We sell drives to builders of machining centres and gantry loaders, and they keep asking for the motor to go with them. I want our own AC servo motor with a holding brake and an encoder, about 10,000 a year on our own lines. It has to bolt onto machines already drilled for the 130 mm servo frame: 130 mm square flange, pilot 110 h7 and 5 mm high, four M8 on a 145 mm circle put in from the motor's side, shaft 22 h6 standing out 55 mm, 6 x 6 x 40 key centred 32 mm from the mounting face, M6 thread in the end.

Ratings are 14.5 N m at 1,500 rpm, 43.5 N m peak and 3,000 rpm top speed. Our drive gives three-phase 220 V, 20 A continuous and 60 A peak, plus 24 V for the brake and 5 V for the encoder. The shaft carries 686 N sideways at the middle of the key and 343 N along the axis; I want 20,000 hours from the bearings at rated speed. With the power off the motor must hold its rated torque. Position is 17 bits a turn, and the turn count must survive five years switched off on the drive's 2,700 mAh, 3.6 V cell. It lives in coolant mist at up to 40 °C, so IP65 with the cables plugged in. Both cables must unplug at the motor.

Keep it under 280 mm behind the mounting face and 13.5 kg. Nothing may stick out past the flange square except on top, where there's 60 mm free for the connectors, not counting the cables' plugs. Build cost should be about 190 dollars, brake included. We have presses, machining, moulding, winding, painting and board assembly in house, and the usual suppliers for castings, forgings, extrusions, powder metal, sheet work, rubber, plating, heat treatment and catalogue parts. Tooling is fine if the volume pays for it.

---

**What the ratings ask for**

At 14.5 N m and 1,500 rpm the shaft gives 14.5 × 157 = 2.3 kW. The side load acts 32 mm in front of the mounting face, so the front bearing takes more than 686 N. The peak torque of 43.5 N m passes through shaft, rotor, stator, housing and flange. The machine fixes the flange and shaft end. Length, mass and cost are mine to share out.

**Direct drive**

A 3:1 gearbox would need a motor of only 4.8 N m, but it would have to run at 9,000 rpm to give 3,000 at the output, and it adds backlash and cost. I drive directly. A rotor 72 mm across and 100 mm long needs a shear at its surface of 14.5 / (2π × 0.036² × 0.1) = 18 kPa, which is reasonable for a motor cooled only by air and its mounting.

**A closed sleeve round the stator**

The cheapest frame is a square stack left bare and pulled between two end castings. Its 200 sheets would leave 199 joints for coolant to find. I use an aluminium sleeve with a shield at each end, and O-rings on both spigots. At 10,000 a year an extrusion die pays for itself, and the ribs come free over the whole length.

The housing's section of about 3,100 mm² × 140 mm weighs 1.2 kg in aluminium and 3.1 kg in iron. That difference alone takes the motor past the mass limit, and iron shields would add to it.

The stack measures 120.18 mm and the bore 120. At 150 °C the bore grows by 23e-6 × 120 × 130 = 0.36 mm, so the housing drops over it. With both at 100 °C, 0.07 mm of grip is left. That gives about 2 MPa, or 0.1 × 2 × 2π × 60² × 100 = 450 N m against 43.5. Should the housing overheat, two M4 screws in a slot along the stack stop it turning, and a third stands behind it.

**Twelve coils, ten poles**

A distributed winding has crossing end turns, which cost copper, length and handling. One coil on each of twelve teeth can be needle-wound, and its end turns stand within 11.5 mm of the stack. A four-layer board joins the coils in star.

The drive settles the turns. With 18 turns a coil I estimate 62 V at 1,000 rpm, so 186 V at top speed, or 194 V with the winding's own drop, and 16 A for rated torque with warm magnets. With 24 turns it would be 248 V, more than the drive has. With 14 turns the rated torque would take 20.6 A, more than it gives. Two 1.12 mm wires in parallel carry 16 A at 8.1 A/mm². At 120 °C a phase has about 0.23 ohm, so the copper loses 3 × 16² × 0.23 = 177 W.

Twelve slots and ten poles cog 60 times a turn, every 6 degrees. The magnets stand in two rows offset by 3 degrees, which cancels the main ripple. At 3,000 rpm a 24 g magnet pulls outward with 80 N. That puts about 10 MPa into the 0.25 mm glass-fibre band. The running gap is about 0.5 mm.

The rotor core is 50 sheets of 2 mm mild steel. Its flux is nearly steady, so thin electrical steel gains little, and there are 50 sheets to stack instead of 200. Punching the core from the stator's slugs would save steel but needs a longer die; that is worth costing later.

**Shaft and bearings**

A 6205 in front and a 6204 behind stand 196.5 mm apart. The front one carries 686 × (196.5 + 45.5) / 196.5 = 845 N. With a rating of 14 kN that is (14,000 / 845)³ million turns, or about 50,000 h at 1,500 rpm. The rear one carries 159 N and all the thrust, for about 75,000 h, or less once the preload is added.

The rear bearing is the fixed one because the encoder sits beside it. At 80 K over room temperature the aluminium frame outgrows the shaft by 11e-6 × 196.5 × 80 = 0.17 mm. The front bearing slides by that against a wave spring, and the sensor gap stays put. A clamp plate holds the rear outer ring, which stands 0.2 mm proud so that the plate bears on it and not on the shield.

The shaft is C45. At the inner end of the keyway, taken as a plain 18.5 mm bar, peak torque gives 35 MPa of shear and the side load 22 MPa of bending, 65 MPa together. At the relief in front of the bearing, 21.4 mm thick, the two make 47 MPa.

The shaft is 22 mm right through its seal, a 22 x 35 x 7. With a 24 mm seat for the seal, only the outer 48 of the 55 mm would be 22 h6.

**Brake and encoder behind the rotor**

A brake in its own housing behind the rear bearing would add a casting and a sealed joint. Instead the rear shield is 57 mm deep and holds a bought spring-applied brake of 16 N m. Its disc slides on a square sintered hub.

The encoder magnet turns on the shaft's end, 2.5 mm from a board that carries the angle sensor. An optical disc would resolve more, but costs more and dislikes oil. With only the cell on, two low-power magnetic switches wake the sleeping processor to count turns. A soft steel cup shields the board.

**Castings, pressings and bought parts**

The front flange and rear shield are gravity die-cast in A356 and turned where they locate. Milled from plate, the rear shield would start as a block of 3.2 kg and leave most of it as chips, which the cost aim rules out. The encoder cover and connector block are thin-walled and small, so they are pressure die-cast in A380. Laminations, balance rings and clamp plate are stamped, and tooth insulators and encoder carrier are moulded, with 1 degree of draft on their tall walls. Bearings, seals, magnets, brake, sockets and fasteners are bought.

**Leads and sockets**

Both sockets face up, as only the top has room. Both shells stand 18 mm high: a low one of 3 mm takes no standard coupling nut, and the encoder cable would need a plug of its own. The encoder socket's key is turned by 90 degrees, so that neither plug goes into the other's socket. Phase and brake leads rise through one grommet into the connector block. The earth lead ends on a lug screwed to the housing. Every lead has a loop of slack, so the power socket lifts out for soldering and the cover draws back to free the encoder plug.

**Putting it together**

The wound stator goes into the hot housing, then the front flange goes on. The rear shield, with its bearing and brake, is pressed onto the bare rotor while the shaft stands on an anvil; the force goes through the inner ring and no ball. Rotor and rear end then enter the stator together on a fixture that resists the magnets. The shaft seal follows over a thin fitting sleeve, so that the keyway doesn't cut its lip. The encoder comes last and can be serviced by taking off its cover.

**Check against the brief**

- Flange, pilot and mounting holes: met, 130 mm square, 110 h7 and 5 mm high, four 9 mm holes on 145 mm. The M8 heads clear the body by 1 mm, so 16 mm washers don't fit under them.
- Shaft end: met for diameter, length, key and thread, with 22 h6 over the whole 55 mm.
- Length behind the face: met, 15 + 140 + 57 + 40 = 252 mm against 280.
- Outside the flange square: met, only on top, 49.6 of the 60 mm with the dust cap on.
- Mass: met by calculation, at about 12 kg of the 13.5 allowed; weigh the first one.
- Rated and peak torque, speed and current: to be tested. Estimates are 16 A, 50 A and 194 V.
- Shaft loads: met by calculation, 65 MPa at the keyway with the peak torque. Notch factors count on the full 22 mm, where it is 38 MPa; times 3 that makes 115, and machined C45 stands about 200 in fatigue.
- Bearing life: to be tested. Fatigue gives 50,000 h in front, but the grease must last too, at about 100 °C. Choose one whose chart gives 20,000 h there, and add the wave spring's preload to the rear bearing's sum.
- Holding torque: not shown hot. The brake's rating is 16 N m against 14.5; get its lowest torque at 100 °C from the maker, take a stronger brake if that falls short, and check it hot.
- Supplies: met, with a 24 V brake and a 5 V encoder.
- Cables unplug at the motor: met, with one socket for power and brake and one for the encoder.
- 17 bits: to be tested.
- Turn count: to be tested. An estimated 11 µA gives 28 years, so the cell's own ageing decides.
- IP65: to be tested.
- Volume: not shown. The tooling suits 10,000 a year, but that is 480 coils a working day; work out the winding and assembly times.
- Cost: not costed. The extrusion, castings, stampings and needle-wound coils serve it. Price parts and labour against the 190 dollars before ordering tools.

Weak spots: at full load in 40 °C air I expect about 100 °C at the housing, the limit for the nitrile seals, and 103 °C at the encoder board, whose header is good for 105. Friction heats the shaft seal's lip further, so the seals must change to FKM. The header has only 2 K to spare, so it and its plug must change to a pair rated higher. Measure both temperatures in the first heat run. A housing that hot also burns whoever touches it, so our mounting instructions, still to be written, must demand a guard on the machine wherever the motor is within reach, open enough for the cooling air. The heat run must be done inside such a guard, as the guard keeps some of the heat in.

design.py (build123d, millimetres) builds the pieces and their assembly, and ends with product, the parts list, where each made piece names the folder of its shop programs. Its other words: bodies: what moves as one, the first standing still; joins: how the copies of a body hold; joints: a tree, each at 0 in the pose drawn; flexible: thin and springy; cables: drawn only; order: each copy with the way it comes from, and how far; show: about six seconds of the product at work; stands: false if it is held, hung or bolted down; mounted: what a wall, door or bench holds; in_place: wound, tied or threaded where it sits; carries: the load of its use; yearly: how many are made in a year; spec: the ratings, loads, sizes and flows of such a product; drives: what moves each axis; tools: tool points with their payload. Part 1 of 2:

FILE: design.py
"""AC servo motor, 130 mm flange, 220 V, 14.5 N m, with holding brake and 17-bit magnetic encoder.

The motor's axis runs along x, the mounting face is x = 0. Round pieces are modelled about their own z, with y up.
"""
import functools
import math

from build123d import *


# ---------------------------------------------------------------- frame
FRAME = 130
AXIS_Z = FRAME / 2
CORNER_D, FLANGE_T = 165, 12
PILOT_D, PILOT_H, PILOT_FIT = 110, 5, 0.02  # 130 frame servo flange: pilot 110 h7
MOUNT_PCD, MOUNT_D = 145, 9  # 130 frame servo flange: four M8 on a 145 circle
RECESS_D, SEAL_BOSS_D = 102, 50
HOUSING_X, HOUSING_L, REAR_L, COVER_L = 15, 140, 57, 40
REAR_X = HOUSING_X + HOUSING_L
COVER_X = REAR_X + REAR_L
RIB_EDGE, CORNER_R, EDGE_R = 42, 65, 1  # the recess clears the head of an M8 mounting bolt by 1
GROOVE_W = 6
INNER_GROOVE, OUTER_GROOVE = (21, 4.5), (30, 8.5)  # from the middle of a side, depth
TIE_OUT, TIE_ASIDE, TIE_D = 59, 37.5, 5
NOTCH_W, NOTCH_FLOOR = 11.5, 8.5
TIE_DEPTH = 14.5
DOWEL_D, DOWEL_L, DOWEL_DEPTH, DOWEL_FIT, DOWEL_PLAY = 3, 8, 4.5, 0.02, 0.1
DOWEL_AT = (TIE_OUT, TIE_ASIDE)
SPIGOT_D, SPIGOT_L, SPIGOT_FIT, HOLLOW_D = 123, 5, 0.04, 117
CORD, RING_GROOVE_W, RING_GROOVE_DEPTH, RING_GROOVE_AT = 1.5, 2, 1.2, 1.5  # O-rings
WALL, WEB_T, WEB_H, WEBS = 4, 4, 9, 8
STOCK, BORE_STOCK, DIE_STOCK, LEAD_IN = 0.5, 0.3, 1.2, 0.5  # machining stock on faces, in bores and on gravity castings; chamfers
DRAFT_OUT, DRAFT_IN = 1.5, 3
DRAFT_LONG = 0.7  # the rear shield's ribs narrow toward the back

# ---------------------------------------------------------------- bearings and seal
FRONT_BEARING, FRONT_BEARING_X = (25, 52, 15, 33.6), 6  # 6205: bore, outside, width, inner ring
REAR_BEARING, REAR_BEARING_X = (20, 47, 14, 28.6), 203  # 6204
LIP_AT, LIP_W, LIP_DEPTH, LIP_PLAY = 0.6, 0.6, 0.6, 0.1
SEAT_FIT, JOURNAL_FIT = 0.015, 0.01  # H7 bores, k5 journals
SEAL, SEAL_LIP_D = (22, 35, 7), 29  # DIN 3760 lip seal; the shoulder behind it
WAVE, WAVE_FITTED, WAVE_PRELOAD = (42, 51.5, 0.5), 2, 0.2
FRONT_HUB_D, REAR_HUB_D, REAR_LIP_D = 60, 58, 42
REAR_BOSS_D, REAR_BOSS_H, REGISTER_D, REGISTER_H, COVER_GROOVE_AT = 68, 9, 62, 4, 3
CLAMP_X = COVER_X + REAR_BOSS_H - REGISTER_H
CLAMP_NIP = 0.2  # the rear bearing stands proud of the register's floor, so that the clamp plate bears on its outer ring
CLAMP_T, CLAMP_BORE, CLAMP_PCD, CLAMP_DEPTH = 2, 41, 54, 8
CLAMP_ANGLES, CARRIER_ANGLES = (30, 150, 270), (90, 210, 330)

# ---------------------------------------------------------------- stator
STACK_X, SHEET, SHEETS = 27, 0.5, 200
STACK_L = SHEET * SHEETS  # the dimples that lock the sheets together are left out
STATOR_D, STATOR_BORE, EXTRUDED_BORE = 120, 73.6, 118
SHRINK_FIT = 0.18  # the housing goes on at 150 C, and still grips at its working heat
# Should it overheat, two screws stand in a slot along the stack, and a third behind it.
LOCK_Y, LOCK_XS, LOCK_D, LOCK_L, LOCK_PLAY, LOCK_UNDER = -10, (110, 117.5), 4, 8, 0.2, 0.6
LOCK_W, LOCK_FLOOR = LOCK_D + 2 * LOCK_PLAY, FRAME / 2 - LOCK_L - LOCK_UNDER
LOCKS = [(x, LOCK_Y) for x in LOCK_XS] + [(STACK_X + STACK_L + SHEET + LOCK_D / 2, -LOCK_Y)]
TEETH, TOOTH_W, TOOTH_FOOT, TOOTH_ROOT = 12, 10.5, 39.5, 52.5
SLOT_OPEN, SLOT_LIP, SLOT_R = 3, 38, 0.5
TOOTH_ANGLES = [(k + 0.5) * 360 / TEETH for k in range(TEETH)]
PEG_D, PEG_L, PEG_R = 3, 3, 56
LINER_T, LINER_OUT = 0.25, 2.2  # the liners stand out of the stack, so that no bare edge of iron lies next to the wire
PLINTH_H, SADDLE_H, SADDLE_R, CHEEK_T, CHEEK_H, CHEEK_W, FOOT_W, INSULATOR_PLAY = 2.3, 3.5, 1.1, 1.6, 11.5, (17, 22), 6, 0.1
COIL_IN, COIL_OUT, NEEDLE_GAP, TAIL_R = 40, 52, 2, 42.5
TAIL_D = 2.3  # two wires side by side, drawn as one
RING_D, RING_BORE, BOARD_T = 109, 76, 1.6
RING_X = STACK_X + STACK_L + CHEEK_H
PHASE_PITCH, PHASE_R, PAD_HOLE = 7, 50, 2.6

# ---------------------------------------------------------------- rotor
SHAFT_D, SHAFT_OUT, END_THREAD, END_DEPTH = 22, 55, 6, 20  # 22 h6
KEY, KEY_X, KEYWAY_DEPTH, KEY_FIT = (6, 6, 40), -32, 3.5, 0.02  # DIN 6885 A
COLLAR_D, CORE_BORE, KNURL_FIT, CORE_LEAD_D = 33, 30, 0.06, 29.6
CORE_D, CORE_HOLES, CORE_HOLE_D, CORE_HOLE_PCD = 63, 10, 7, 45
CORE_SHEET = 2
CORE_SHEETS = round(STACK_L / CORE_SHEET)
POLES, ROTOR_D, MAGNET_W, MAGNET_EDGE, MAGNET_L, SKEW, BAND_T = 10, 72, 18, 1.6, 49.8, 3, 0.25
GLUE = 0.03
BALANCE_D, BALANCE_T, BALANCE_HOLES, BALANCE_HOLE_D, BALANCE_PCD = 68, 3, 12, 5, 54
HUB_X, HUB_L, HUB_BORE, HUB_FIT, HUB_FLATS, HUB_D = 160, 20, 25, 0.02, 34, 42
HUB_KEY, HUB_KEYWAY_DEPTH, HUB_KEYWAY_TOP = (8, 7, 18), 4, 15.8  # DIN 6885 A
HUB_CLIP_X = HUB_X + HUB_L + 0.15  # end play for the sintered length
CLIP_T, GROOVE_TOOL, RELIEF, HUB_CLIP_D, REAR_CLIP_D = 1.2, 1.3, 0.3, 23.9, 19  # DIN 471
SHAFT_END, END_BORE, END_BORE_L, HOLDER_DEPTH = 221, 8, 4.5, 14

# ---------------------------------------------------------------- brake
BRAKE_D, BRAKE_SEAT_X, BRAKE_BODY_L, BRAKE_BORE, BRAKE_PCD, BRAKE_DEPTH = 100, 196, 17, 46, 90, 9.5
BRAKE_X = BRAKE_SEAT_X - BRAKE_BODY_L
BRAKE_GAP, ARMATURE_T, DISC_D, DISC_T, END_PLATE_T, SPACER_D = 0.2, 4, 80, 4, 3, 7
BRAKE_COIL, BRAKE_SPRING, BRAKE_SPRINGS = (56, 78, 12), (5.5, 1.1, 10), 6
BRAKE_ANGLES, SPACER_ANGLES, BOSS_D = (30, 150, 270), (90, 210, 330), 8
DISC_X = BRAKE_X - BRAKE_GAP - ARMATURE_T - DISC_T

# ---------------------------------------------------------------- encoder
HOLDER_D, HOLDER_L, HOLDER_PILOT_L, HOLDER_FLOOR, HOLDER_BORE, TARGET = 16, 9, 4, 3.2, 6, (10, 2.5)
CARRIER_X = CLAMP_X + CLAMP_T
CARRIER_T, CARRIER_D, CARRIER_BORE, CARRIER_SEAT, CARRIER_H, CARRIER_PLAY = 2.5, 41.4, 36.4, 13.5, 15, 0.1
GATE_FLAT = 0.5  # keeps the gate's stub off the register that centres the carrier
BOARD_D, BOARD_X, BOARD_SCREW_R, BOARD_SCREW_ANGLES = 38, CARRIER_X + CARRIER_SEAT, 15.5, (195, 345)
TURN_SENSOR_R, TURN_SENSOR_ANGLES = 9, (0, 90)  # two latches under the board count the magnet's turns in quadrature
POST_D, POST_HOLE, POST_DEPTH, BOARD_HOLE = 4.6, 1.85, 6, 2.4
HEADER, HEADER_Y, PLUG_L, PIN_PITCH, PIN_W, PIN_TAIL, WIRE_D = (11.5, 4.2, 3.4), 14.5, 5.5, 1.25, 0.4, 1.4, 0.9
WAYS_AT = [(k - 3) * PIN_PITCH for k in range(7)]
SHIELD_T, SHIELD_BORE, SHIELD_H, SHIELD_D, SHIELD_TOP_R, SHIELD_FOOT_R = 0.8, 42, 20, 61.6, 2.5, 1.6
WINDOW, WINDOW_Z = (13, 5), 14.4

# ---------------------------------------------------------------- cover, block and sockets
COVER_D, COVER_WALL, COVER_EDGE_R = 74, 3, 1.5
PAD_W, PAD_TOP = 39.5, 62
WELL_W, WELL_R, WAY_D = 33, 13.5, 22
EAR_PCD, EAR_D, EAR_T, EAR_DEPTH, EAR_ANGLES = 86, 11, 5, 8.5, (45, 135, 225, 315)
BLOCK_X, BLOCK_W, BLOCK_H, BLOCK_R, BLOCK_SCREW_PITCH = 126, 48, 28.5, 2.5, 41
BLOCK_WALL, BLOCK_CORNER, BLOCK_BOSS_D, BLOCK_BOSS_H, BLOCK_DEPTH = 3, 7.5, 7.4, 8, 5.7
BLOCK_GASKET_W, BLOCK_GASKET_T, SOCKET_GASKET_W, SOCKET_GASKET_T, SQUEEZE = 50, 2, 39, 1, 0.8
SLEEVE_BORE, SLEEVE_D = 3.2, 5  # the block is screwed down on four sleeves, which set its gasket's squeeze
SOCKET_W, SOCKET_T, SOCKET_PITCH, SHELL_D = 38, 3.2, 29.4, 31.75  # MIL-DTL-5015 box socket, shell size 20
SOCKET_HOLE, SOCKET_BODY_D, SOCKET_BODY_L, CUP_L, SOCKET_DEPTH = 29.5, 28.5, 7, 4, 7.2
POWER_SHELL_H, ENCODER_SHELL_H = 18, 18
POWER_KEY, ENCODER_KEY = 180, 90  # angles of the sockets' keys, which differ so that the plugs can't be swapped
CAP_D, CAP_H, CAP_T, CAP_RIBS, CAP_TAB = 33.6, 16.5, 1.5, 24, 3.5
LEAD_X, LEAD_HOLE, BUSH_BORE, BUSH_D, BUSH_T = 138, 14, 11.5, 16.5, 1.5
EARTH_X, EARTH_Y, LUG_T, LUG_L, EARTH_WASHER = 137, 16, 0.8, 16, (4.3, 8, 0.5)
PIN_R, POWER_PINS = 7, {"W": 210, "V": 270, "U": 330, "PE": 390, "B+": 450, "B-": 510}  # angles of the contacts round a spare one
BLOCK_Z = FRAME + BLOCK_GASKET_T * SQUEEZE
SOCKET_SINK = SOCKET_T + SOCKET_GASKET_T * SQUEEZE
POWER_Z = BLOCK_Z + BLOCK_H - SOCKET_T
ENCODER_X = COVER_X + COVER_L / 2
ENCODER_Z = AXIS_Z + PAD_TOP + SOCKET_GASKET_T * SQUEEZE

PITCH = {2.5: 0.45, 3: 0.5, 4: 0.7, 5: 0.8, 6: 1}
CLEAR = {3: 3.4, 4: 4.5, 5: 5.5}
LOW = (Align.CENTER, Align.CENTER, Align.MIN)
HIGH = (Align.CENTER, Align.CENTER, Align.MAX)


def polar(r, angle):
    return r * math.cos(math.radians(angle)), r * math.sin(math.radians(angle))


def around(pcd, angles):
    return [polar(pcd / 2, a) for a in angles]


def corners(pitch):
    return [(sx * pitch / 2, sy * pitch / 2) for sx, sy in ((1, 1), (-1, 1), (-1, -1), (1, -1))]


def lean(depth, draft):
    return depth * math.tan(math.radians(draft))


TIES = [(-TIE_OUT, TIE_ASIDE), (-TIE_ASIDE, -TIE_OUT), (TIE_OUT, -TIE_ASIDE), (TIE_ASIDE, TIE_OUT)]
MOUNTS = around(MOUNT_PCD, EAR_ANGLES)
CONTACTS = [*[(PIN_R, a) for a in POWER_PINS.values()], (0, 360)]  # radius and angle, in both sockets
SOCKET_PINS = [polar(*contact) for contact in CONTACTS]


# ================================================================ shared features
def section(points, radius=0, at=()):
    """A half section through the axis, from (r, z) corners; those numbered in `at` are rounded."""
    with BuildSketch() as half:
        Polygon(*points, align=None)
        if radius:
            fillet([half.vertices().sort_by_distance((*points[k], 0))[0] for k in at], radius)
    return Plane.XZ * half.sketch


def groove(d, z, width, depth):
    """The section of a groove that starts at z in a diameter d."""
    return section([(d / 2 - depth, z), (d / 2 + 1, z), (d / 2 + 1, z + width), (d / 2 - depth, z + width)])


def drilled_depth(d, depth):
    """How far the full diameter of the tap drill goes for a thread of that depth."""
    return depth + 2 * PITCH[d]


@functools.cache
def blind_hole(d, depth, tapped=True):
    """A tapped or plain blind hole with its countersink and drill point; its mouth is at the origin, it goes down."""
    core, full = (d - PITCH[d], drilled_depth(d, depth)) if tapped else (d, depth)
    wall = [(d / 2, -depth), (core / 2, -depth)] if tapped else []
    with BuildPart() as hole:
        revolve(section([(0, 0), (d / 2 + 0.3, 0), (d / 2, -0.3), *wall, (core / 2, -full), (0, -full - lean(core / 2, 31))]), Axis.Z)
    return hole.part


def facing(z, spots, down=False):
    """Places on the face at height z; `down` for a face that looks toward -z."""
    return Locations(*[Location((x, y, z), (180 * down, 0, 0)) for x, y in spots])


@functools.cache
def ribbed_outline(inset=0):
    """The body's section: four ribbed sides with recessed corners. The top has a wider flat, for the block."""
    flat, rib, corner = FRAME / 2 - inset, RIB_EDGE - inset, CORNER_R - inset
    with BuildSketch() as outline:
        Circle(corner)
        Rectangle(2 * flat, 2 * rib)
        Rectangle(2 * rib, 2 * flat)
        for side in (0, 90, 180, 270):
            for aside, depth in (OUTER_GROOVE,) if side == 90 else (INNER_GROOVE, OUTER_GROOVE):
                with Locations(Rot(0, 0, side)):
                    with Locations((FRAME / 2, aside), (FRAME / 2, -aside)):
                        SlotOverall(2 * (depth + inset), GROOVE_W + 2 * inset, mode=Mode.SUBTRACT)
        fillet([v for v in outline.vertices() if min(abs(v.X), abs(v.Y)) > rib - 0.01 and math.hypot(v.X, v.Y) < corner + 0.01], EDGE_R + inset)
        fillet([v for v in outline.vertices() if max(abs(v.X), abs(v.Y)) > flat - 0.01 and min(abs(v.X), abs(v.Y)) > 1], EDGE_R - inset)
    return outline.sketch


def ribbed_sections(start, end, draft):
    """The two ends of a cast length of the body, which narrows from start to end."""
    return [Plane.XY.offset(start) * ribbed_outline(), Plane.XY.offset(end) * ribbed_outline(lean(end - start, draft))]


def spigot_contour(face, way):
    """A shield's spigot and joint face, from the spigot's end outward; `way` is the direction it points in."""
    r, end = (SPIGOT_D - SPIGOT_FIT) / 2, face + way * SPIGOT_L
    return [(r - LEAD_IN, end), (r, end - way * LEAD_IN), (r, face), (CORNER_D / 2 + 1, face)]


def bore_contour(mouth, way, *steps):
    """A stepped bore from its mouth inward, each step (d, z of its floor) with a lead-in; `way` points into it."""
    points, z = [], mouth
    for d, floor in steps:
        points += [(d / 2 + LEAD_IN, z), (d / 2, z + way * LEAD_IN), (d / 2, floor)]
        z = floor
    return points


def bored(contour):
    """The section of what a bore contour takes away."""
    return section([(0, contour[0][1]), *contour, (0, contour[-1][1])])


def skimmed(contour, beyond):
    """The section of what an outside contour takes away, up to z = beyond."""
    return section([(0, beyond), (0, contour[0][1]), *contour, (contour[-1][0], beyond)])


# ================================================================ front flange
SEAL_FLOOR, WAVE_X = SEAL[2] - PILOT_H, FRONT_BEARING_X - WAVE_FITTED
FLANGE_END = HOUSING_X + SPIGOT_L
FLANGE_SPIGOT = spigot_contour(HOUSING_X, 1)
FLANGE_SEAT = bore_contour(FLANGE_END, -1, (FRONT_BEARING[1] + SEAT_FIT, WAVE_X), (SEAL_LIP_D, SEAL_FLOOR - 1))
FLANGE_PILOT = [((PILOT_D - PILOT_FIT) / 2 - LEAD_IN, -PILOT_H), ((PILOT_D - PILOT_FIT) / 2, LEAD_IN - PILOT_H), ((PILOT_D - PILOT_FIT) / 2, 0), (CORNER_D / 2 + 1, 0)]
FLANGE_SEAL = bore_contour(-PILOT_H, 1, (SEAL[1], SEAL_FLOOR))


@functools.cache
def front_flange_casting():
    """The flange as it leaves the die; the parting is the back of the square plate."""
    front, back = -PILOT_H - DIE_STOCK, FLANGE_END + DIE_STOCK
    seat, seal = FRONT_BEARING[1] / 2 - DIE_STOCK, SEAL[1] / 2 - DIE_STOCK
    with BuildPart() as casting:
        with BuildSketch(Plane.XY.offset(FLANGE_T)):
            Rectangle(FRAME, FRAME)
            Circle(CORNER_D / 2, mode=Mode.INTERSECT)
        extrude(amount=-FLANGE_T - DIE_STOCK, taper=DRAFT_OUT)
        loft(ribbed_sections(FLANGE_T, HOUSING_X + DIE_STOCK, DRAFT_IN), ruled=True)
        # pilot and spigot
        with BuildSketch(Plane.XY.offset(-DIE_STOCK)):
            Circle(PILOT_D / 2 + DIE_STOCK + lean(PILOT_H, DRAFT_IN))
        extrude(amount=-PILOT_H, taper=DRAFT_IN)
        with BuildSketch(Plane.XY.offset(HOUSING_X + DIE_STOCK)):
            Circle(SPIGOT_D / 2 + DIE_STOCK + lean(SPIGOT_L, DRAFT_IN))
        extrude(amount=SPIGOT_L, taper=DRAFT_IN)
        # the recess inside the pilot, and the hollow round the bearing hub
        slope = lean(-front, 5)
        revolve(section([(SEAL_BOSS_D / 2, front), (RECESS_D / 2, front), (RECESS_D / 2 - slope, 0), (SEAL_BOSS_D / 2 + slope, 0)], 1, (2, 3)), Axis.Z, mode=Mode.SUBTRACT)
        slope = lean(back - WALL, 2.5)
        revolve(section([(FRONT_HUB_D / 2, back), (HOLLOW_D / 2, back), (HOLLOW_D / 2 - slope, WALL), (FRONT_HUB_D / 2 + slope, WALL)], 2, (2, 3)), Axis.Z, mode=Mode.SUBTRACT)
        with BuildSketch(Plane.XY.offset(WALL)):
            with PolarLocations((FRONT_HUB_D + HOLLOW_D) / 4, WEBS):
                Rectangle((HOLLOW_D - FRONT_HUB_D) / 2 + 3, WEB_T)
        extrude(amount=WEB_H, taper=DRAFT_IN)
        # cored seats and holes
        lip = SEAL_LIP_D / 2 - DIE_STOCK
        revolve(section([(0, front), (seal, front), (seal - lean(SEAL[2], 3.5), SEAL_FLOOR - DIE_STOCK), (lip - 0.2, SEAL_FLOOR - DIE_STOCK), (lip, WAVE_X + DIE_STOCK),
                         (seat - lean(back - WAVE_X, 2), WAVE_X + DIE_STOCK), (seat, back), (0, back)]), Axis.Z, mode=Mode.SUBTRACT)
        with BuildSketch(Plane.XY.offset(-DIE_STOCK)):
            with Locations(*MOUNTS):
                Circle(MOUNT_D / 2 - 1)
        extrude(amount=FLANGE_T + DIE_STOCK, taper=2.7, mode=Mode.SUBTRACT)
        # notches for the heads of the tie screws
        with BuildSketch(Plane.XY.offset(-DIE_STOCK)):
            with PolarLocations(0, 4):
                with Locations((-TIE_OUT - NOTCH_W / 2, TIE_ASIDE)):
                    SlotOverall(2 * NOTCH_W, NOTCH_W)
        extrude(amount=NOTCH_FLOOR + DIE_STOCK, taper=DRAFT_IN, mode=Mode.SUBTRACT)
    return casting.part


def make_front_flange():
    with BuildPart() as flange:
        add(front_flange_casting())
        revolve(skimmed(FLANGE_SPIGOT, FLANGE_END + 2), Axis.Z, mode=Mode.SUBTRACT)
        revolve(groove(SPIGOT_D, HOUSING_X + RING_GROOVE_AT, RING_GROOVE_W, RING_GROOVE_DEPTH), Axis.Z, mode=Mode.SUBTRACT)
        revolve(bored(FLANGE_SEAT), Axis.Z, mode=Mode.SUBTRACT)
        revolve(skimmed(FLANGE_PILOT, -PILOT_H - 2), Axis.Z, mode=Mode.SUBTRACT)
        revolve(bored(FLANGE_SEAL), Axis.Z, mode=Mode.SUBTRACT)
        with facing(FLANGE_T, MOUNTS):
            Hole(MOUNT_D / 2)
        with facing(HOUSING_X, TIES):
            Hole(CLEAR[TIE_D] / 2)
        with facing(HOUSING_X, [DOWEL_AT]):
            add(blind_hole(DOWEL_D + DOWEL_PLAY, DOWEL_DEPTH, False), mode=Mode.SUBTRACT)
    return flange.part


# ================================================================ housing
SEAT_Z, COUNTERBORE_L, RING_LEAD = STACK_X - HOUSING_X, SPIGOT_L + 0.5, 1
HOUSING_FRONT = [(SPIGOT_D / 2 + LEAD_IN, 0), (SPIGOT_D / 2, RING_LEAD), (SPIGOT_D / 2, COUNTERBORE_L), (EXTRUDED_BORE / 2 - 0.5, COUNTERBORE_L)]
HOUSING_BACK = [(SPIGOT_D / 2 + LEAD_IN, HOUSING_L), (SPIGOT_D / 2, HOUSING_L - RING_LEAD), (SPIGOT_D / 2, HOUSING_L - COUNTERBORE_L),
                (STATOR_D / 2 + LEAD_IN, HOUSING_L - COUNTERBORE_L), (STATOR_D / 2, HOUSING_L - COUNTERBORE_L - RING_LEAD),
                (STATOR_D / 2, SEAT_Z), (STATOR_D / 2 - 1.5, SEAT_Z - 1.5)]
BLOCK_HOLES = [(y, BLOCK_X - HOUSING_X + x) for x, y in corners(BLOCK_SCREW_PITCH)]  # on the top: across, along
LEAD_AT, EARTH_AT = (0, LEAD_X - HOUSING_X), (EARTH_Y, EARTH_X - HOUSING_X)
LOCKS_AT = [(y, x - HOUSING_X) for x, y in LOCKS]


def on_top(height, spots):
    """Places on a face that looks up, from (across, along)."""
    return Locations(*[Location((x, height, z), (-90, 0, 0)) for x, z in spots])


def make_housing():
    with BuildPart() as housing:
        extrude(ribbed_outline(), HOUSING_L)
        Cylinder(EXTRUDED_BORE / 2, HOUSING_L, align=LOW, mode=Mode.SUBTRACT)
        revolve(bored(HOUSING_FRONT), Axis.Z, mode=Mode.SUBTRACT)
        revolve(bored(HOUSING_BACK), Axis.Z, mode=Mode.SUBTRACT)
        for z, down in ((0, True), (HOUSING_L, False)):
            with facing(z, TIES, down):
                add(blind_hole(TIE_D, TIE_DEPTH), mode=Mode.SUBTRACT)
            with facing(z, [DOWEL_AT], down):
                add(blind_hole(DOWEL_D - DOWEL_FIT, DOWEL_L / 2 + 1, False), mode=Mode.SUBTRACT)
        with on_top(FRAME / 2, BLOCK_HOLES):
            add(blind_hole(3, BLOCK_DEPTH), mode=Mode.SUBTRACT)
        with on_top(FRAME / 2, [LEAD_AT]):
            CounterSinkHole(LEAD_HOLE / 2, LEAD_HOLE / 2 + LEAD_IN, 12, 90)
        with on_top(FRAME / 2, [EARTH_AT, *LOCKS_AT]):
            CounterSinkHole(2, 2.3, 12, 90)
    return housing.part


# ================================================================ rear shield, with the brake's room
BRAKE_SEAT, BEARING_FLOOR = BRAKE_SEAT_X - REAR_X, REAR_BEARING_X - REAR_X
REAR_END, REAR_FLOOR = REAR_L + REAR_BOSS_H, REAR_L - WALL
REGISTER_FLOOR = REAR_END - REGISTER_H - CLAMP_NIP
REAR_SPIGOT = spigot_contour(0, -1)
REAR_BRAKE_SEAT = [(BRAKE_PCD / 2 + BOSS_D, BRAKE_SEAT), *bore_contour(BRAKE_SEAT, 1, (REAR_LIP_D, BEARING_FLOOR + 1))]
REAR_BOSS = [((REAR_BOSS_D - SPIGOT_FIT) / 2 - LEAD_IN, REAR_END), ((REAR_BOSS_D - SPIGOT_FIT) / 2, REAR_END - LEAD_IN), ((REAR_BOSS_D - SPIGOT_FIT) / 2, REAR_L), (CORNER_D / 2 + 1, REAR_L)]
REAR_SEAT = bore_contour(REAR_END, -1, (REGISTER_D, REGISTER_FLOOR), (REAR_BEARING[1] + SEAT_FIT, BEARING_FLOOR))


@functools.cache
def rear_shield_casting():
    """The shield as it leaves the die; the parting is the joint face."""
    front, back, hub = -SPIGOT_L - DIE_STOCK, REAR_END + DIE_STOCK, BRAKE_SEAT - DIE_STOCK
    register, seat, lip = REGISTER_D / 2 - DIE_STOCK, REAR_BEARING[1] / 2 - DIE_STOCK, REAR_LIP_D / 2 - DIE_STOCK
    with BuildPart() as casting:
        loft(ribbed_sections(-DIE_STOCK, REAR_L + DIE_STOCK, DRAFT_LONG), ruled=True)
        with BuildSketch(Plane.XY.offset(-DIE_STOCK)):
            Circle(SPIGOT_D / 2 + DIE_STOCK + lean(SPIGOT_L, DRAFT_IN))
        extrude(amount=-SPIGOT_L, taper=DRAFT_IN)
        with BuildSketch(Plane.XY.offset(REAR_L + DIE_STOCK)):
            Circle(REAR_BOSS_D / 2 + DIE_STOCK + lean(REAR_BOSS_H, 2))
        extrude(amount=REAR_BOSS_H, taper=2)
        # the brake's room, with the bearing hub standing in it
        revolve(section([(0, front), (HOLLOW_D / 2, front), (HOLLOW_D / 2 - lean(REAR_FLOOR - front, 1.3), REAR_FLOOR),
                         (REAR_HUB_D / 2 + lean(REAR_FLOOR - hub, DRAFT_IN), REAR_FLOOR), (REAR_HUB_D / 2, hub), (0, hub)], 1.5, (2, 3)), Axis.Z, mode=Mode.SUBTRACT)
        with BuildSketch(Plane.XY.offset(REAR_FLOOR)):
            with PolarLocations((REAR_HUB_D + HOLLOW_D) / 4 - 0.5, 6, BRAKE_ANGLES[0]):
                Rectangle((HOLLOW_D - REAR_HUB_D) / 2 + 2, WEB_T)
        extrude(amount=-WEB_H, taper=DRAFT_IN)
        for spots, height in ((around(BRAKE_PCD, BRAKE_ANGLES), REAR_FLOOR - hub), (around(EAR_PCD, EAR_ANGLES), WEB_H)):
            with BuildSketch(Plane.XY.offset(REAR_FLOOR)):
                with Locations(*spots):
                    Circle(BOSS_D / 2 + lean(height, DRAFT_IN))
            extrude(amount=-height, taper=DRAFT_IN)
        # cored seats
        step, floor = back - REGISTER_H, BEARING_FLOOR + DIE_STOCK
        revolve(section([(0, hub), (lip, hub), (lip - lean(floor - hub, 3.3), floor), (seat - lean(step - floor, 2), floor), (seat, step),
                         (register - lean(REGISTER_H, 5), step), (register, back), (0, back)]), Axis.Z, mode=Mode.SUBTRACT)
    return casting.part


def make_rear_shield():
    with BuildPart() as shield:
        add(rear_shield_casting())
        revolve(skimmed(REAR_SPIGOT, -SPIGOT_L - 2), Axis.Z, mode=Mode.SUBTRACT)
        revolve(groove(SPIGOT_D, -RING_GROOVE_AT - RING_GROOVE_W, RING_GROOVE_W, RING_GROOVE_DEPTH), Axis.Z, mode=Mode.SUBTRACT)
        revolve(bored([(REAR_BRAKE_SEAT[0][0], BRAKE_SEAT - 2), *REAR_BRAKE_SEAT]), Axis.Z, mode=Mode.SUBTRACT)
        revolve(skimmed(REAR_BOSS, REAR_END + 2), Axis.Z, mode=Mode.SUBTRACT)
        revolve(groove(REAR_BOSS_D, REAR_L + COVER_GROOVE_AT, RING_GROOVE_W, RING_GROOVE_DEPTH), Axis.Z, mode=Mode.SUBTRACT)
        revolve(bored(REAR_SEAT), Axis.Z, mode=Mode.SUBTRACT)
        with facing(REAR_L, TIES):
            Hole(CLEAR[TIE_D] / 2)
        with facing(0, [DOWEL_AT], True):
            add(blind_hole(DOWEL_D + DOWEL_PLAY, DOWEL_DEPTH, False), mode=Mode.SUBTRACT)
        with facing(BRAKE_SEAT, around(BRAKE_PCD, BRAKE_ANGLES), True):
            add(blind_hole(4, BRAKE_DEPTH), mode=Mode.SUBTRACT)
        with facing(REAR_L, around(EAR_PCD, EAR_ANGLES)):
            add(blind_hole(4, EAR_DEPTH), mode=Mode.SUBTRACT)
        with facing(REGISTER_FLOOR, around(CLAMP_PCD, CLAMP_ANGLES + CARRIER_ANGLES)):
            add(blind_hole(3, CLAMP_DEPTH), mode=Mode.SUBTRACT)
    return shield.part


# ================================================================ encoder cover
COVER_BORE = [(REAR_BOSS_D / 2 + LEAD_IN, 0), (REAR_BOSS_D / 2, RING_LEAD), (REAR_BOSS_D / 2, REAR_BOSS_H + 0.5), (REAR_BOSS_D / 2 - 1.5, REAR_BOSS_H + 2)]
PAD_HOLES = [(x, COVER_L / 2 + z) for x, z in corners(SOCKET_PITCH)]


def cover_room():
    """The section of the cover's hollow."""
    r, top = REAR_BOSS_D / 2 - BORE_STOCK, COVER_L - COVER_WALL
    return section([(0, -STOCK), (r, -STOCK), (r - lean(top, 1.6), top), (0, top)], 2, (2,))


def cover_shaft(beyond):
    """The cored well in the socket's pad, and its way down into the hollow; it starts `beyond` above the pad."""
    flare = lean(beyond, 1.8)
    with BuildPart() as way:
        with BuildSketch(Plane((0, PAD_TOP + beyond, COVER_L / 2), (1, 0, 0), (0, 1, 0))):
            RectangleRounded(WELL_W + 2 * flare, WELL_W + 2 * flare, WELL_R + flare)
        extrude(amount=COVER_D / 3 - PAD_TOP - beyond, taper=1.8)
        Cylinder(COVER_D / 2, COVER_L, align=LOW, mode=Mode.SUBTRACT)
        with on_top(COVER_D / 2, [(0, COVER_L / 2)]):
            Cone(WAY_D / 2 - lean(10, DRAFT_IN), WAY_D / 2, 10, align=HIGH)
    return way.part


@functools.cache
def encoder_cover_casting():
    """The cover as it leaves the die; the parting is its open face."""
    with BuildPart() as casting:
        with BuildSketch(Plane.XY.offset(-STOCK)) as outline:
            Circle(COVER_D / 2)
            Rectangle(PAD_W, PAD_TOP + 1, align=(Align.CENTER, Align.MIN))
            fillet([v for v in outline.vertices() if COVER_D / 4 < v.Y < PAD_TOP], 2)
        extrude(amount=COVER_L + STOCK, taper=0.8)
        fillet([e for e in casting.faces().sort_by(Axis.Z)[-1].edges() if e.center().Y < PAD_TOP], COVER_EDGE_R)
        with BuildSketch(Plane.XY.offset(-STOCK)):
            with PolarLocations(EAR_PCD / 2 - EAR_D / 2, len(EAR_ANGLES), EAR_ANGLES[0]):
                SlotOverall(2 * EAR_D, EAR_D)
        extrude(amount=EAR_T + STOCK, taper=2.5)
        revolve(cover_room(), Axis.Z, mode=Mode.SUBTRACT)
        add(cover_shaft(2), mode=Mode.SUBTRACT)
    return casting.part


def make_encoder_cover():
    with BuildPart() as cover:
        add(encoder_cover_casting())
        split(bisect_by=Plane.XY)
        split(bisect_by=Plane.XZ.offset(-PAD_TOP))
        revolve(bored(COVER_BORE), Axis.Z, mode=Mode.SUBTRACT)
        with facing(EAR_T, around(EAR_PCD, EAR_ANGLES)):
            Hole(CLEAR[4] / 2, EAR_T)
        with on_top(PAD_TOP, PAD_HOLES):
            add(blind_hole(3, SOCKET_DEPTH), mode=Mode.SUBTRACT)
    return cover.part


# ================================================================ connector block and gaskets
BLOCK_SEAT = BLOCK_H - SOCKET_SINK
BLOCK_CEILING = BLOCK_SEAT - BLOCK_WALL


def octagon(width, cut):
    """A square with its corners cut off and rounded."""
    with BuildSketch() as shape:
        Rectangle(width, width)
        chamfer(shape.vertices(), cut)
        fillet(shape.vertices(), 2)
    return shape.sketch


@functools.cache
def connector_block_casting():
    """The block as it leaves the die; the parting is its open base."""
    room = BLOCK_W - 2 * BLOCK_WALL
    with BuildPart() as casting:
        with BuildSketch(Plane.XY.offset(-STOCK)):
            RectangleRounded(BLOCK_W, BLOCK_W, BLOCK_R)
        extrude(amount=BLOCK_H + STOCK, taper=0.9)
        fillet(casting.faces().sort_by(Axis.Z)[-1].edges(), 0.5)
        extrude(Plane.XY.offset(-STOCK) * octagon(room + 0.6, BLOCK_CORNER), BLOCK_CEILING + STOCK, taper=2.1, mode=Mode.SUBTRACT)
        # bosses for the socket's screws, tied to the corners
        with BuildSketch(Plane.XY.offset(BLOCK_CEILING)):
            with PolarLocations(SOCKET_PITCH / math.sqrt(2) + 2.5, 4, 45):
                SlotOverall(BLOCK_BOSS_D + 5, BLOCK_BOSS_D)
        extrude(amount=-BLOCK_BOSS_H, taper=3.4)
        fillet(casting.faces().filter_by(Plane.XY).sort_by_distance((0, 0, BLOCK_CEILING))[0].edges(), 0.8)
        # the socket's flange lies sunk in the top
        with BuildSketch(Plane.XY.offset(BLOCK_H)):
            RectangleRounded(SOCKET_GASKET_W + 1.2, SOCKET_GASKET_W + 1.2, 6)
        extrude(amount=-SOCKET_SINK, taper=5, mode=Mode.SUBTRACT)
        with BuildSketch(Plane.XY.offset(BLOCK_SEAT)):
            Circle(SOCKET_HOLE / 2)
        extrude(amount=-BLOCK_WALL, taper=5.5, mode=Mode.SUBTRACT)
    return casting.part


def make_connector_block():
    with BuildPart() as block:
        add(connector_block_casting())
        split(bisect_by=Plane.XY)
        with facing(BLOCK_H, corners(BLOCK_SCREW_PITCH)):
            Hole(CLEAR[3] / 2)
        with facing(BLOCK_SEAT, corners(SOCKET_PITCH)):
            add(blind_hole(3, SOCKET_DEPTH), mode=Mode.SUBTRACT)
    return block.part


GASKET_HOLE, BLOCK_GASKET_R, SOCKET_GASKET_R, GASKET_WINDOW = 3.2, 3, 5.3, (42, 7.5)


def make_block_gasket():
    with BuildPart() as gasket:
        with BuildSketch():
            RectangleRounded(BLOCK_GASKET_W, BLOCK_GASKET_W, BLOCK_GASKET_R)
            add(octagon(*GASKET_WINDOW), mode=Mode.SUBTRACT)
            with Locations(*corners(BLOCK_SCREW_PITCH)):
                Circle(SLEEVE_D / 2, mode=Mode.SUBTRACT)
        extrude(amount=BLOCK_GASKET_T)
    return gasket.part


def make_socket_gasket():
    with BuildPart() as gasket:
        with BuildSketch():
            RectangleRounded(SOCKET_GASKET_W, SOCKET_GASKET_W, SOCKET_GASKET_R)
            Circle(SOCKET_HOLE / 2, mode=Mode.SUBTRACT)
            with Locations(*corners(SOCKET_PITCH)):
                Circle(GASKET_HOLE / 2, mode=Mode.SUBTRACT)
        extrude(amount=SOCKET_GASKET_T)
    return gasket.part


# ================================================================ stator
def slot_corners():
    """The corners of the slot that lies along +x, round from its opening."""
    half = math.radians(180 / TEETH)
    beside = lambda r: (r * math.cos(half) + TOOTH_W / 2 * math.sin(half), r * math.sin(half) - TOOTH_W / 2 * math.cos(half))
    side = [(STATOR_BORE / 2 - 1.5, SLOT_OPEN / 2), (SLOT_LIP, SLOT_OPEN / 2), beside(TOOTH_FOOT), beside(TOOTH_ROOT)]
    return [(x, -y) for x, y in side] + [(TOOTH_ROOT / math.cos(half), 0)] + side[::-1]


def slot_outline():
    with BuildSketch() as slot:
        Polygon(*slot_corners(), align=None)
        fillet(slot.vertices(), SLOT_R)
    return slot.sketch


def make_stator_lamination():
    with BuildPart() as lamination:
        with BuildSketch():
            Circle((STATOR_D + SHRINK_FIT) / 2)
            Circle(STATOR_BORE / 2, mode=Mode.SUBTRACT)
            with PolarLocations(0, TEETH):
                add(slot_outline(), mode=Mode.SUBTRACT)
            with PolarLocations(PEG_R, TEETH, TOOTH_ANGLES[0]):
                Circle(PEG_D / 2, mode=Mode.SUBTRACT)
            with Locations((LOCK_Y, LOCK_FLOOR)):
                RectangleRounded(LOCK_W, LOCK_W, SLOT_R, align=(Align.CENTER, Align.MIN), mode=Mode.SUBTRACT)
        extrude(amount=SHEET)
    return lamination.part


def make_slot_liner():
    with BuildPart() as liner:
        with BuildSketch():
            add(slot_outline())
            offset(amount=-LINER_T, mode=Mode.SUBTRACT)
            split(bisect_by=Plane.YZ.offset(SLOT_LIP + 0.5))
        extrude(amount=STACK_L + 2 * LINER_OUT)
    return liner.part


def make_tooth_insulator():
    """Caps one end of the tooth that lies along +x: a plinth between the liners' ends, a saddle for the coil
    between two cheeks, and a peg that locates it in the yoke."""
    middle, span = (COIL_IN + COIL_OUT) / 2, COIL_OUT - COIL_IN
    with BuildPart() as insulator:
        with Locations((middle, 0, PLINTH_H)):
            Box(span + CHEEK_T, TOOTH_W + 2 * LINER_T, SADDLE_H - PLINTH_H, align=LOW)
        fillet(insulator.edges().filter_by(Axis.X).group_by(Axis.Z)[-1], SADDLE_R)
        with BuildSketch(Plane.XY.offset(PLINTH_H)):
            for r, width in zip((COIL_IN - CHEEK_T / 2, COIL_OUT + CHEEK_T / 2), CHEEK_W):
                with Locations((r, 0)):
                    RectangleRounded(CHEEK_T, width, 0.5)
        extrude(amount=CHEEK_H - PLINTH_H, taper=1)
        with BuildSketch(Plane.XY.offset(PLINTH_H)):
            with Locations((middle, 0)):
                RectangleRounded(span + 2 * CHEEK_T, TOOTH_W - 2 * INSULATOR_PLAY, 0.5)
            with Locations((PEG_R - 0.5, 0)):
                RectangleRounded(5.5, FOOT_W, 0.8)
        extrude(amount=-PLINTH_H, taper=1)
        with BuildSketch():
            with Locations((middle, 0)):
                RectangleRounded(span - 1, TOOTH_W - 2 * CHEEK_T - 0.5, 1)
        extrude(amount=SADDLE_H - 2, taper=3, mode=Mode.SUBTRACT)
        with BuildSketch():
            with Locations((PEG_R, 0)):
                Circle(PEG_D / 2 - INSULATOR_PLAY)
        extrude(amount=-PEG_L)
        chamfer(insulator.faces().sort_by(Axis.Z)[0].edges(), 0.4)
    return insulator.part


def make_coil():
    """18 turns of two 1.12 wires round one tooth. Neighbours are wound in pairs from one length, the second against the first,
    and all six pairs alike; each coil's free end rises to the connection ring."""
    width, length = TOOTH_W + 2 * LINER_T, STACK_L + 2 * SADDLE_H
    across = lambda r: Plane((r, 0, STACK_L / 2), (0, 1, 0), (1, 0, 0))
    with BuildPart() as coil:
        for r in (COIL_IN, COIL_OUT):
            build = lean(r, 180 / TEETH) - (NEEDLE_GAP + width) / 2
            with BuildSketch(across(r)):
                RectangleRounded(width + 2 * build, length + 2 * build, SADDLE_R + build)
        loft(ruled=True)
        with BuildSketch(across(COIL_IN)):
            RectangleRounded(width, length, SADDLE_R)
        extrude(amount=COIL_OUT - COIL_IN, mode=Mode.SUBTRACT)
        with Locations((TAIL_R, 0, STACK_L + SADDLE_H + 1)):
            Cylinder(TAIL_D / 2, CHEEK_H + BOARD_T - SADDLE_H, align=LOW)
    return coil.part


TAIL_PADS = around(2 * TAIL_R, TOOTH_ANGLES)
PHASE_PADS = {"U": (PHASE_PITCH, PHASE_R), "V": (0, PHASE_R), "W": (-PHASE_PITCH, PHASE_R)}


def make_connection_ring():
    with BuildPart() as ring:
        with BuildSketch():
            Circle(RING_D / 2)
            Circle(RING_BORE / 2, mode=Mode.SUBTRACT)
            with Locations(*TAIL_PADS, *PHASE_PADS.values()):
                Circle(PAD_HOLE / 2, mode=Mode.SUBTRACT)
        extrude(amount=BOARD_T)
    return ring.part


# ================================================================ rotor
COLLAR_X, CORE_X, CORE_END = FRONT_BEARING_X + FRONT_BEARING[2], STACK_X - BALANCE_T, STACK_X + STACK_L + BALANCE_T
CLIP_X = REAR_BEARING_X + REAR_BEARING[2]
SHAFT_STEPS = [  # diameter, from, to
    (SHAFT_D - 0.01, -SHAFT_OUT, FRONT_BEARING_X - 1),  # right through the seal
    (FRONT_BEARING[0] + JOURNAL_FIT, FRONT_BEARING_X - 1, COLLAR_X),
    (COLLAR_D, COLLAR_X, CORE_X),
    (CORE_BORE + KNURL_FIT, CORE_X, CORE_END + 1),
    (CORE_LEAD_D, CORE_END + 1, HUB_X),
    (HUB_BORE - HUB_FIT, HUB_X, REAR_BEARING_X),
    (REAR_BEARING[0] + JOURNAL_FIT, REAR_BEARING_X, SHAFT_END)]
SHAFT_GROOVES = [  # diameter at the bottom, from: reliefs at the shoulders, and the circlips' grooves
    (SHAFT_D - 2 * RELIEF, FRONT_BEARING_X - 1 - GROOVE_TOOL), (FRONT_BEARING[0] - 2 * RELIEF, COLLAR_X - GROOVE_TOOL),
    (CORE_BORE - 2 * RELIEF, CORE_X), (HUB_BORE - 2 * RELIEF, HUB_X), (HUB_CLIP_D, HUB_CLIP_X),
    (REAR_BEARING[0] - 2 * RELIEF, REAR_BEARING_X), (REAR_CLIP_D, CLIP_X)]
KEYWAYS = [(KEY, KEY_X, SHAFT_D / 2 - KEYWAY_DEPTH), (HUB_KEY, HUB_X + HUB_L / 2, HUB_BORE / 2 - HUB_KEYWAY_DEPTH)]  # key, middle, floor
CENTRE_D = 9  # mouth of the 60 degree centre holes


def shaft_contour(steps):
    """The outline of a row of steps, with a lead-in wherever a diameter stands above its neighbour."""
    points = []
    for k, (d, start, end) in enumerate(steps):
        before, after = (steps[i][0] if 0 <= i < len(steps) else 0 for i in (k - 1, k + 1))
        rise, fall = min(LEAD_IN, (d - before) / 2), min(LEAD_IN, (d - after) / 2)
        points += [(d / 2 - rise, start), (d / 2, start + 2 * LEAD_IN)] if rise > 0 else [(d / 2, start)]
        points += [(d / 2, end - 2 * LEAD_IN), (d / 2 - fall, end)] if fall > 0 else [(d / 2, end)]
    return [p for p, q in zip(points, points[1:] + [(0, 0)]) if math.dist(p, q) > 1e-6]


def make_shaft():
    centre = CENTRE_D / 2 / math.tan(math.radians(30))
    with BuildPart() as shaft:
        revolve(section([(0, -SHAFT_OUT), *shaft_contour(SHAFT_STEPS), (0, SHAFT_END)]), Axis.Z)
        for d, z in SHAFT_GROOVES:
            revolve(groove(d + 2, z, GROOVE_TOOL, 1), Axis.Z, mode=Mode.SUBTRACT)
        for (width, height, length), middle, floor in KEYWAYS:
            with BuildSketch(Plane((0, floor, middle), (0, 0, 1), (0, 1, 0))):
                SlotOverall(length, width - KEY_FIT)
            extrude(amount=height, mode=Mode.SUBTRACT)
        with facing(-SHAFT_OUT, [(0, 0)], True):
            add(blind_hole(END_THREAD, END_DEPTH), mode=Mode.SUBTRACT)
            Cone(0, CENTRE_D / 2, centre, align=HIGH, mode=Mode.SUBTRACT)
        with facing(SHAFT_END, [(0, 0)]):
            add(blind_hole(3, HOLDER_DEPTH), mode=Mode.SUBTRACT)
            Cone(0, CENTRE_D / 2, centre, align=HIGH, mode=Mode.SUBTRACT)
            Cylinder(END_BORE / 2, END_BORE_L, align=HIGH, mode=Mode.SUBTRACT)
    return shaft.part


def pierced_disc(d, bore, thickness, holes, hole_d):
    with BuildPart() as disc:
        with BuildSketch():
            Circle(d / 2)
            Circle(bore / 2, mode=Mode.SUBTRACT)
            with Locations(*holes):
                Circle(hole_d / 2, mode=Mode.SUBTRACT)
        extrude(amount=thickness)
    return disc.part


CORE_HOLES_AT = around(CORE_HOLE_PCD, [k * 360 / CORE_HOLES for k in range(CORE_HOLES)])
BALANCE_HOLES_AT = around(BALANCE_PCD, [k * 360 / BALANCE_HOLES for k in range(BALANCE_HOLES)])
CLAMP_HOLES_AT = around(CLAMP_PCD, CLAMP_ANGLES + CARRIER_ANGLES)
CLAMP_D = REGISTER_D - 1


def make_rotor_lamination():
    return pierced_disc(CORE_D, CORE_BORE, CORE_SHEET, CORE_HOLES_AT, CORE_HOLE_D)


def make_balance_ring():
    return pierced_disc(BALANCE_D, CORE_BORE, BALANCE_T, BALANCE_HOLES_AT, BALANCE_HOLE_D)


def make_clamp_plate():
    return pierced_disc(CLAMP_D, CLAMP_BORE, CLAMP_T, CLAMP_HOLES_AT, CLEAR[3])

def make_magnet():
    """An arc whose edges are thinner than its crown."""
    r = CORE_D / 2 + GLUE
    foot = math.sqrt(r ** 2 - (MAGNET_W / 2) ** 2)
    with BuildPart() as magnet:
        with BuildSketch():
            with BuildLine():
                inner = ThreePointArc((foot, -MAGNET_W / 2), (r, 0), (foot, MAGNET_W / 2))
                outer = ThreePointArc((foot + MAGNET_EDGE, -MAGNET_W / 2), (ROTOR_D / 2, 0), (foot + MAGNET_EDGE, MAGNET_W / 2))
                Line(inner @ 0, outer @ 0)
                Line(inner @ 1, outer @ 1)
            make_face()
        extrude(amount=MAGNET_L)
    return magnet.part


def tube(bore, d, length, edge=0):
    with BuildPart() as ring:
        Cylinder(d / 2, length, align=LOW)
        Hole(bore / 2)
        if edge:
            chamfer(ring.edges().filter_by(GeomType.CIRCLE), edge)
    return ring.part


def hub_outline(play=0):
    """The square that drives the brake disc; its corners lie on x and y."""
    with BuildSketch() as square:
        Rectangle(HUB_FLATS + play, HUB_FLATS + play, rotation=45)
        Circle((HUB_D + 2 * play) / 2, mode=Mode.INTERSECT)
        fillet(square.vertices(), 2)
    return square.sketch


def hub_bore(d):
    with BuildSketch() as bore:
        Circle(d / 2)
        with Locations((0, HUB_KEYWAY_TOP / 2)):
            RectangleRounded(HUB_KEY[0] + 0.04, HUB_KEYWAY_TOP, 0.3)
    return bore.sketch


def make_brake_hub():
    with BuildPart() as hub:
        extrude(hub_outline(), HUB_L)
        extrude(hub_bore(HUB_BORE), HUB_L, mode=Mode.SUBTRACT)
    return hub.part


# ================================================================ encoder
HOLDER_OUTSIDE = [(END_BORE / 2 - 0.01 - LEAD_IN, -HOLDER_PILOT_L), (END_BORE / 2 - 0.01, LEAD_IN - HOLDER_PILOT_L), (END_BORE / 2 - 0.01, 0),
                  (HOLDER_D / 2 - 0.3, 0), (HOLDER_D / 2, 0.3), (HOLDER_D / 2, HOLDER_L - 0.3), (HOLDER_D / 2 - 0.3, HOLDER_L)]
HOLDER_POCKET = [*bore_contour(HOLDER_L, -1, (TARGET[0] + 2 * GLUE, HOLDER_L - TARGET[1])), (HOLDER_BORE / 2, HOLDER_L - TARGET[1])]
BOARD_HOLES = around(2 * BOARD_SCREW_R, BOARD_SCREW_ANGLES)
CARRIER_HOLES = around(CLAMP_PCD, CARRIER_ANGLES)


def make_magnet_holder():
    with BuildPart() as holder:
        revolve(section([(0, -HOLDER_PILOT_L), *HOLDER_OUTSIDE, (0, HOLDER_L)]), Axis.Z)
        revolve(bored(HOLDER_POCKET), Axis.Z, mode=Mode.SUBTRACT)
        with facing(HOLDER_L, [(0, 0)]):
            CounterBoreHole(CLEAR[3] / 2, HOLDER_BORE / 2, HOLDER_L - HOLDER_FLOOR)
    return holder.part


def make_encoder_carrier():
    """A foot that centres in the rear shield, and a ring with a seat and two posts for the board."""
    foot, seat = REGISTER_D / 2 - CARRIER_PLAY, BOARD_D / 2 + CARRIER_PLAY
    with BuildPart() as carrier:
        revolve(section([(CARRIER_BORE / 2, 0), (foot - 0.6, 0), (foot, 0.6), (foot, CARRIER_T), (CARRIER_D / 2, CARRIER_T),
                         (CARRIER_D / 2 - lean(CARRIER_H - CARRIER_T, 1), CARRIER_H), (seat + 0.15, CARRIER_H), (seat, CARRIER_SEAT),
                         (CARRIER_BORE / 2 - lean(CARRIER_SEAT, 1), CARRIER_SEAT)], 0.8, (4,)), Axis.Z)
        with BuildSketch(Plane.XY.offset(CARRIER_SEAT)):
            for angle in BOARD_SCREW_ANGLES:
                with Locations(Location(polar(BOARD_SCREW_R + 0.7, angle), angle)):
                    SlotOverall(POST_D + 1.4, POST_D)
        extrude(amount=-POST_DEPTH - 1.5, taper=1)
        with facing(CARRIER_SEAT, BOARD_HOLES):
            Hole(POST_HOLE / 2, POST_DEPTH)
        with BuildSketch():
            with Locations(*CARRIER_HOLES):
                Circle(CLEAR[3] / 2)
            with PolarLocations(CLAMP_PCD / 2 + 3, len(CLAMP_ANGLES), CLAMP_ANGLES[0]):
                SlotOverall(13, 7)  # room for the heads of the clamp plate's screws
        extrude(amount=CARRIER_T, mode=Mode.SUBTRACT)
        split(bisect_by=Plane.YZ.offset(foot - GATE_FLAT), keep=Keep.BOTTOM)
    return carrier.part


def make_encoder_board():
    with BuildPart() as board:
        with BuildSketch():
            Circle(BOARD_D / 2)
            with Locations(*BOARD_HOLES):
                Circle(BOARD_HOLE / 2, mode=Mode.SUBTRACT)
        extrude(amount=BOARD_T)
    return board.part


def shield_form(t, rim, base):
    """The solid under the magnetic shield's inner (t = 0) or outer (t = SHIELD_T) face, out to r = rim and down to z = base."""
    r = SHIELD_BORE / 2 + t
    with BuildPart() as form:
        revolve(section([(0, base), (rim, base), (rim, t), (r, t), (r, SHIELD_H + t), (0, SHIELD_H + t)], SHIELD_TOP_R + t, (4,)), Axis.Z)
        fillet([e for e in form.edges().filter_by(GeomType.CIRCLE) if abs(e.radius - r) < 0.01 and abs(e.center().Z - t) < 0.01], SHIELD_FOOT_R + SHIELD_T - t)
    return form.part


def make_magnetic_shield():
    with BuildPart() as shield:
        add(shield_form(SHIELD_T, SHIELD_D / 2, -1))
        add(shield_form(0, SHIELD_D, -2), mode=Mode.SUBTRACT)
        with facing(SHIELD_T, CARRIER_HOLES):
            Hole(CLEAR[3] / 2, SHIELD_T)
        with BuildSketch(Plane((0, 0, WINDOW_Z), (1, 0, 0), (0, 1, 0))):
            RectangleRounded(*WINDOW, 1)
        extrude(amount=SHIELD_D / 2, mode=Mode.SUBTRACT)
    return shield.part


# ================================================================ bought parts
def make_screw(d, length, head):
    """head: "cap" ISO 4762, "pan" ISO 7045, "button" ISO 7380, "flat" ISO 10642 or "tapping"."""
    across, high, key = {("cap", 3): (5.5, 3, 2.5), ("cap", 4): (7, 4, 3), ("cap", 5): (8.5, 5, 4), ("pan", 3): (5.6, 2.4, 0), ("pan", 4): (8, 3.1, 0),
                         ("button", 3): (5.7, 1.65, 2), ("flat", 4): (8.96, 0, 2.5), ("tapping", 2.2): (4.2, 1.8, 0)}[head, d]
    r, tip = across / 2, 0.12 * d
    crown = {"cap": [(d / 2, 0), (r, 0), (r, 0.9 * high), (r - 0.1 * high, high)], "flat": [(d / 2, d / 2 - r), (r, 0)]}.get(head, [(d / 2, 0), (r, 0), (r, high)])
    with BuildPart() as screw:
        revolve(section([(0, -length), (d / 2 - tip, -length), (d / 2, tip - length), *crown, (0, high)], 0 if head in ("cap", "flat") else 0.75 * high, (5,)), Axis.Z)
        with BuildSketch(Plane.XY.offset(high)):
            if key:
                RegularPolygon(key / 2, 6, major_radius=False)
            else:
                Rectangle(0.5 * across, 0.12 * across)
                Rectangle(0.12 * across, 0.5 * across)
        extrude(amount=-0.4 * d, mode=Mode.SUBTRACT)
    return screw.part


def make_dowel():
    with BuildPart() as dowel:
        Cylinder(DOWEL_D / 2, DOWEL_L, align=LOW)
        chamfer(dowel.edges().filter_by(GeomType.CIRCLE), 0.3)
    return dowel.part


def make_bearing_rings(size):
    """The two rings of a sealed bearing; the seals' lips run in grooves of the inner ring."""
    # The balls, which carry the load and keep the rings together, are left out
    bore, outside, width, shoulder = size
    with BuildPart() as inner:
        add(tube(bore, shoulder, width, 0.3))
        with Locations((0, 0, LIP_AT), (0, 0, width - LIP_AT - LIP_W)):
            add(tube(shoulder - 2 * LIP_DEPTH, shoulder + 1, LIP_W), mode=Mode.SUBTRACT)
    with BuildPart() as outer:
        add(tube(shoulder + 0.5, outside, width, 0.3))
        with Locations((0, 0, LIP_AT + LIP_PLAY), (0, 0, width - LIP_AT - LIP_W + LIP_PLAY)):
            add(tube(shoulder - 2 * (LIP_DEPTH - LIP_PLAY), shoulder + 1, LIP_W - 2 * LIP_PLAY))
    return inner.part, outer.part


def make_o_ring(bore):
    with BuildPart() as ring:
        Torus((bore + CORD) / 2, CORD / 2)
    return ring.part


def make_lip_seal():
    r, R, w = SEAL[0] / 2, SEAL[1] / 2, SEAL[2]
    with BuildPart() as seal:
        revolve(section([(r + 0.3, 0), (R, 0), (R, w - 0.6), (R - 0.4, w), (R - 1.5, w), (R - 1.5, 1.5), (r + 1.8, 1.5), (r + 1.8, w - 1.5),
                         (r + 0.7, w - 1.5), (r - 0.2, w - 2.5), (r + 0.7, 2)]), Axis.Z)
    return seal.part


def make_wave_spring():
    """Three waves, drawn WAVE_PRELOAD higher than its gap."""
    bore, outside, t = WAVE
    rise = (WAVE_FITTED + WAVE_PRELOAD - t) / 2
    rims = [Edge.make_spline([Vector(*polar(d / 2, a), rise * (1 - math.cos(math.radians(3 * a)))) for a in range(0, 360, 10)], periodic=True) for d in (bore, outside)]
    with BuildPart() as spring:
        add(Solid.extrude(Face.make_surface_from_curves(*rims), (0, 0, t)))
    return spring.part


def make_key(size):
    width, height, length = size
    with BuildPart() as key:
        with BuildSketch():
            SlotOverall(length, width)
        extrude(amount=height)
        chamfer(key.faces().filter_by(Plane.XY).edges(), 0.3)
    return key.part


def make_circlip(bore):
    with BuildPart() as clip:
        with BuildSketch():
            with Locations((0, 0.5)):
                Circle(bore / 2 + 2.2)
            with Locations((0, -bore / 2 - 1.6)):
                RectangleRounded(9, 4.4, 1.5)
                Rectangle(1.5, 8, mode=Mode.SUBTRACT)
                with GridLocations(5, 0, 2, 1):
                    Circle(0.9, mode=Mode.SUBTRACT)
            Circle(bore / 2, mode=Mode.SUBTRACT)
        extrude(amount=CLIP_T)
    return clip.part


def make_target_magnet():
    with BuildPart() as magnet:
        Cylinder(TARGET[0] / 2, TARGET[1], align=LOW)
        chamfer(magnet.edges().filter_by(GeomType.CIRCLE), 0.2)
    return magnet.part


def make_brake_body():
    with BuildPart() as body:
        Cylinder(BRAKE_D / 2, BRAKE_BODY_L, align=LOW)
        chamfer(body.edges().filter_by(GeomType.CIRCLE), LEAD_IN)
        Cylinder(REAR_LIP_D / 2 - 0.03, BRAKE_BODY_L + 2, align=LOW)
        chamfer(body.faces().sort_by(Axis.Z)[-1].edges(), LEAD_IN)
        with facing(0, [(0, 0)], True):
            CounterBoreHole(REAR_LIP_D / 2 - 3, BRAKE_BORE / 2, BRAKE_COIL[2])
        add(tube(*BRAKE_COIL), mode=Mode.SUBTRACT)
        with PolarLocations(BRAKE_PCD / 2, BRAKE_SPRINGS):
            Cylinder(BRAKE_SPRING[0] / 2 + 0.15, BRAKE_SPRING[2] - BRAKE_GAP, align=LOW, mode=Mode.SUBTRACT)
        with facing(0, around(BRAKE_PCD, BRAKE_ANGLES), True):
            Hole(CLEAR[4] / 2)
        with facing(0, around(BRAKE_PCD, SPACER_ANGLES), True):
            Hole(2, 11)
    return body.part


def make_brake_plate(thickness, armature):
    """The armature slides on the spacers; the end plate is screwed onto them. Both leave the fixing screws free."""
    with BuildPart() as plate:
        with BuildSketch():
            Circle(BRAKE_D / 2)
            Circle(BRAKE_BORE / 2 + (0 if armature else 2), mode=Mode.SUBTRACT)
            with PolarLocations(BRAKE_PCD / 2 + 4, len(BRAKE_ANGLES), BRAKE_ANGLES[0]):
                SlotOverall(17, 9, mode=Mode.SUBTRACT)
        extrude(amount=thickness)
        with facing(0, around(BRAKE_PCD, SPACER_ANGLES), True):
            Hole(SPACER_D / 2 + 0.05) if armature else CounterSinkHole(CLEAR[4] / 2, 4.48, None, 90)
    return plate.part


def make_brake_disc():
    with BuildPart() as disc:
        Cylinder(DISC_D / 2, DISC_T, align=LOW)
        extrude(hub_outline(0.1), DISC_T, mode=Mode.SUBTRACT)
        chamfer(disc.faces().sort_by(Axis.Z)[0].inner_wires()[0].edges(), 1)
    return disc.part
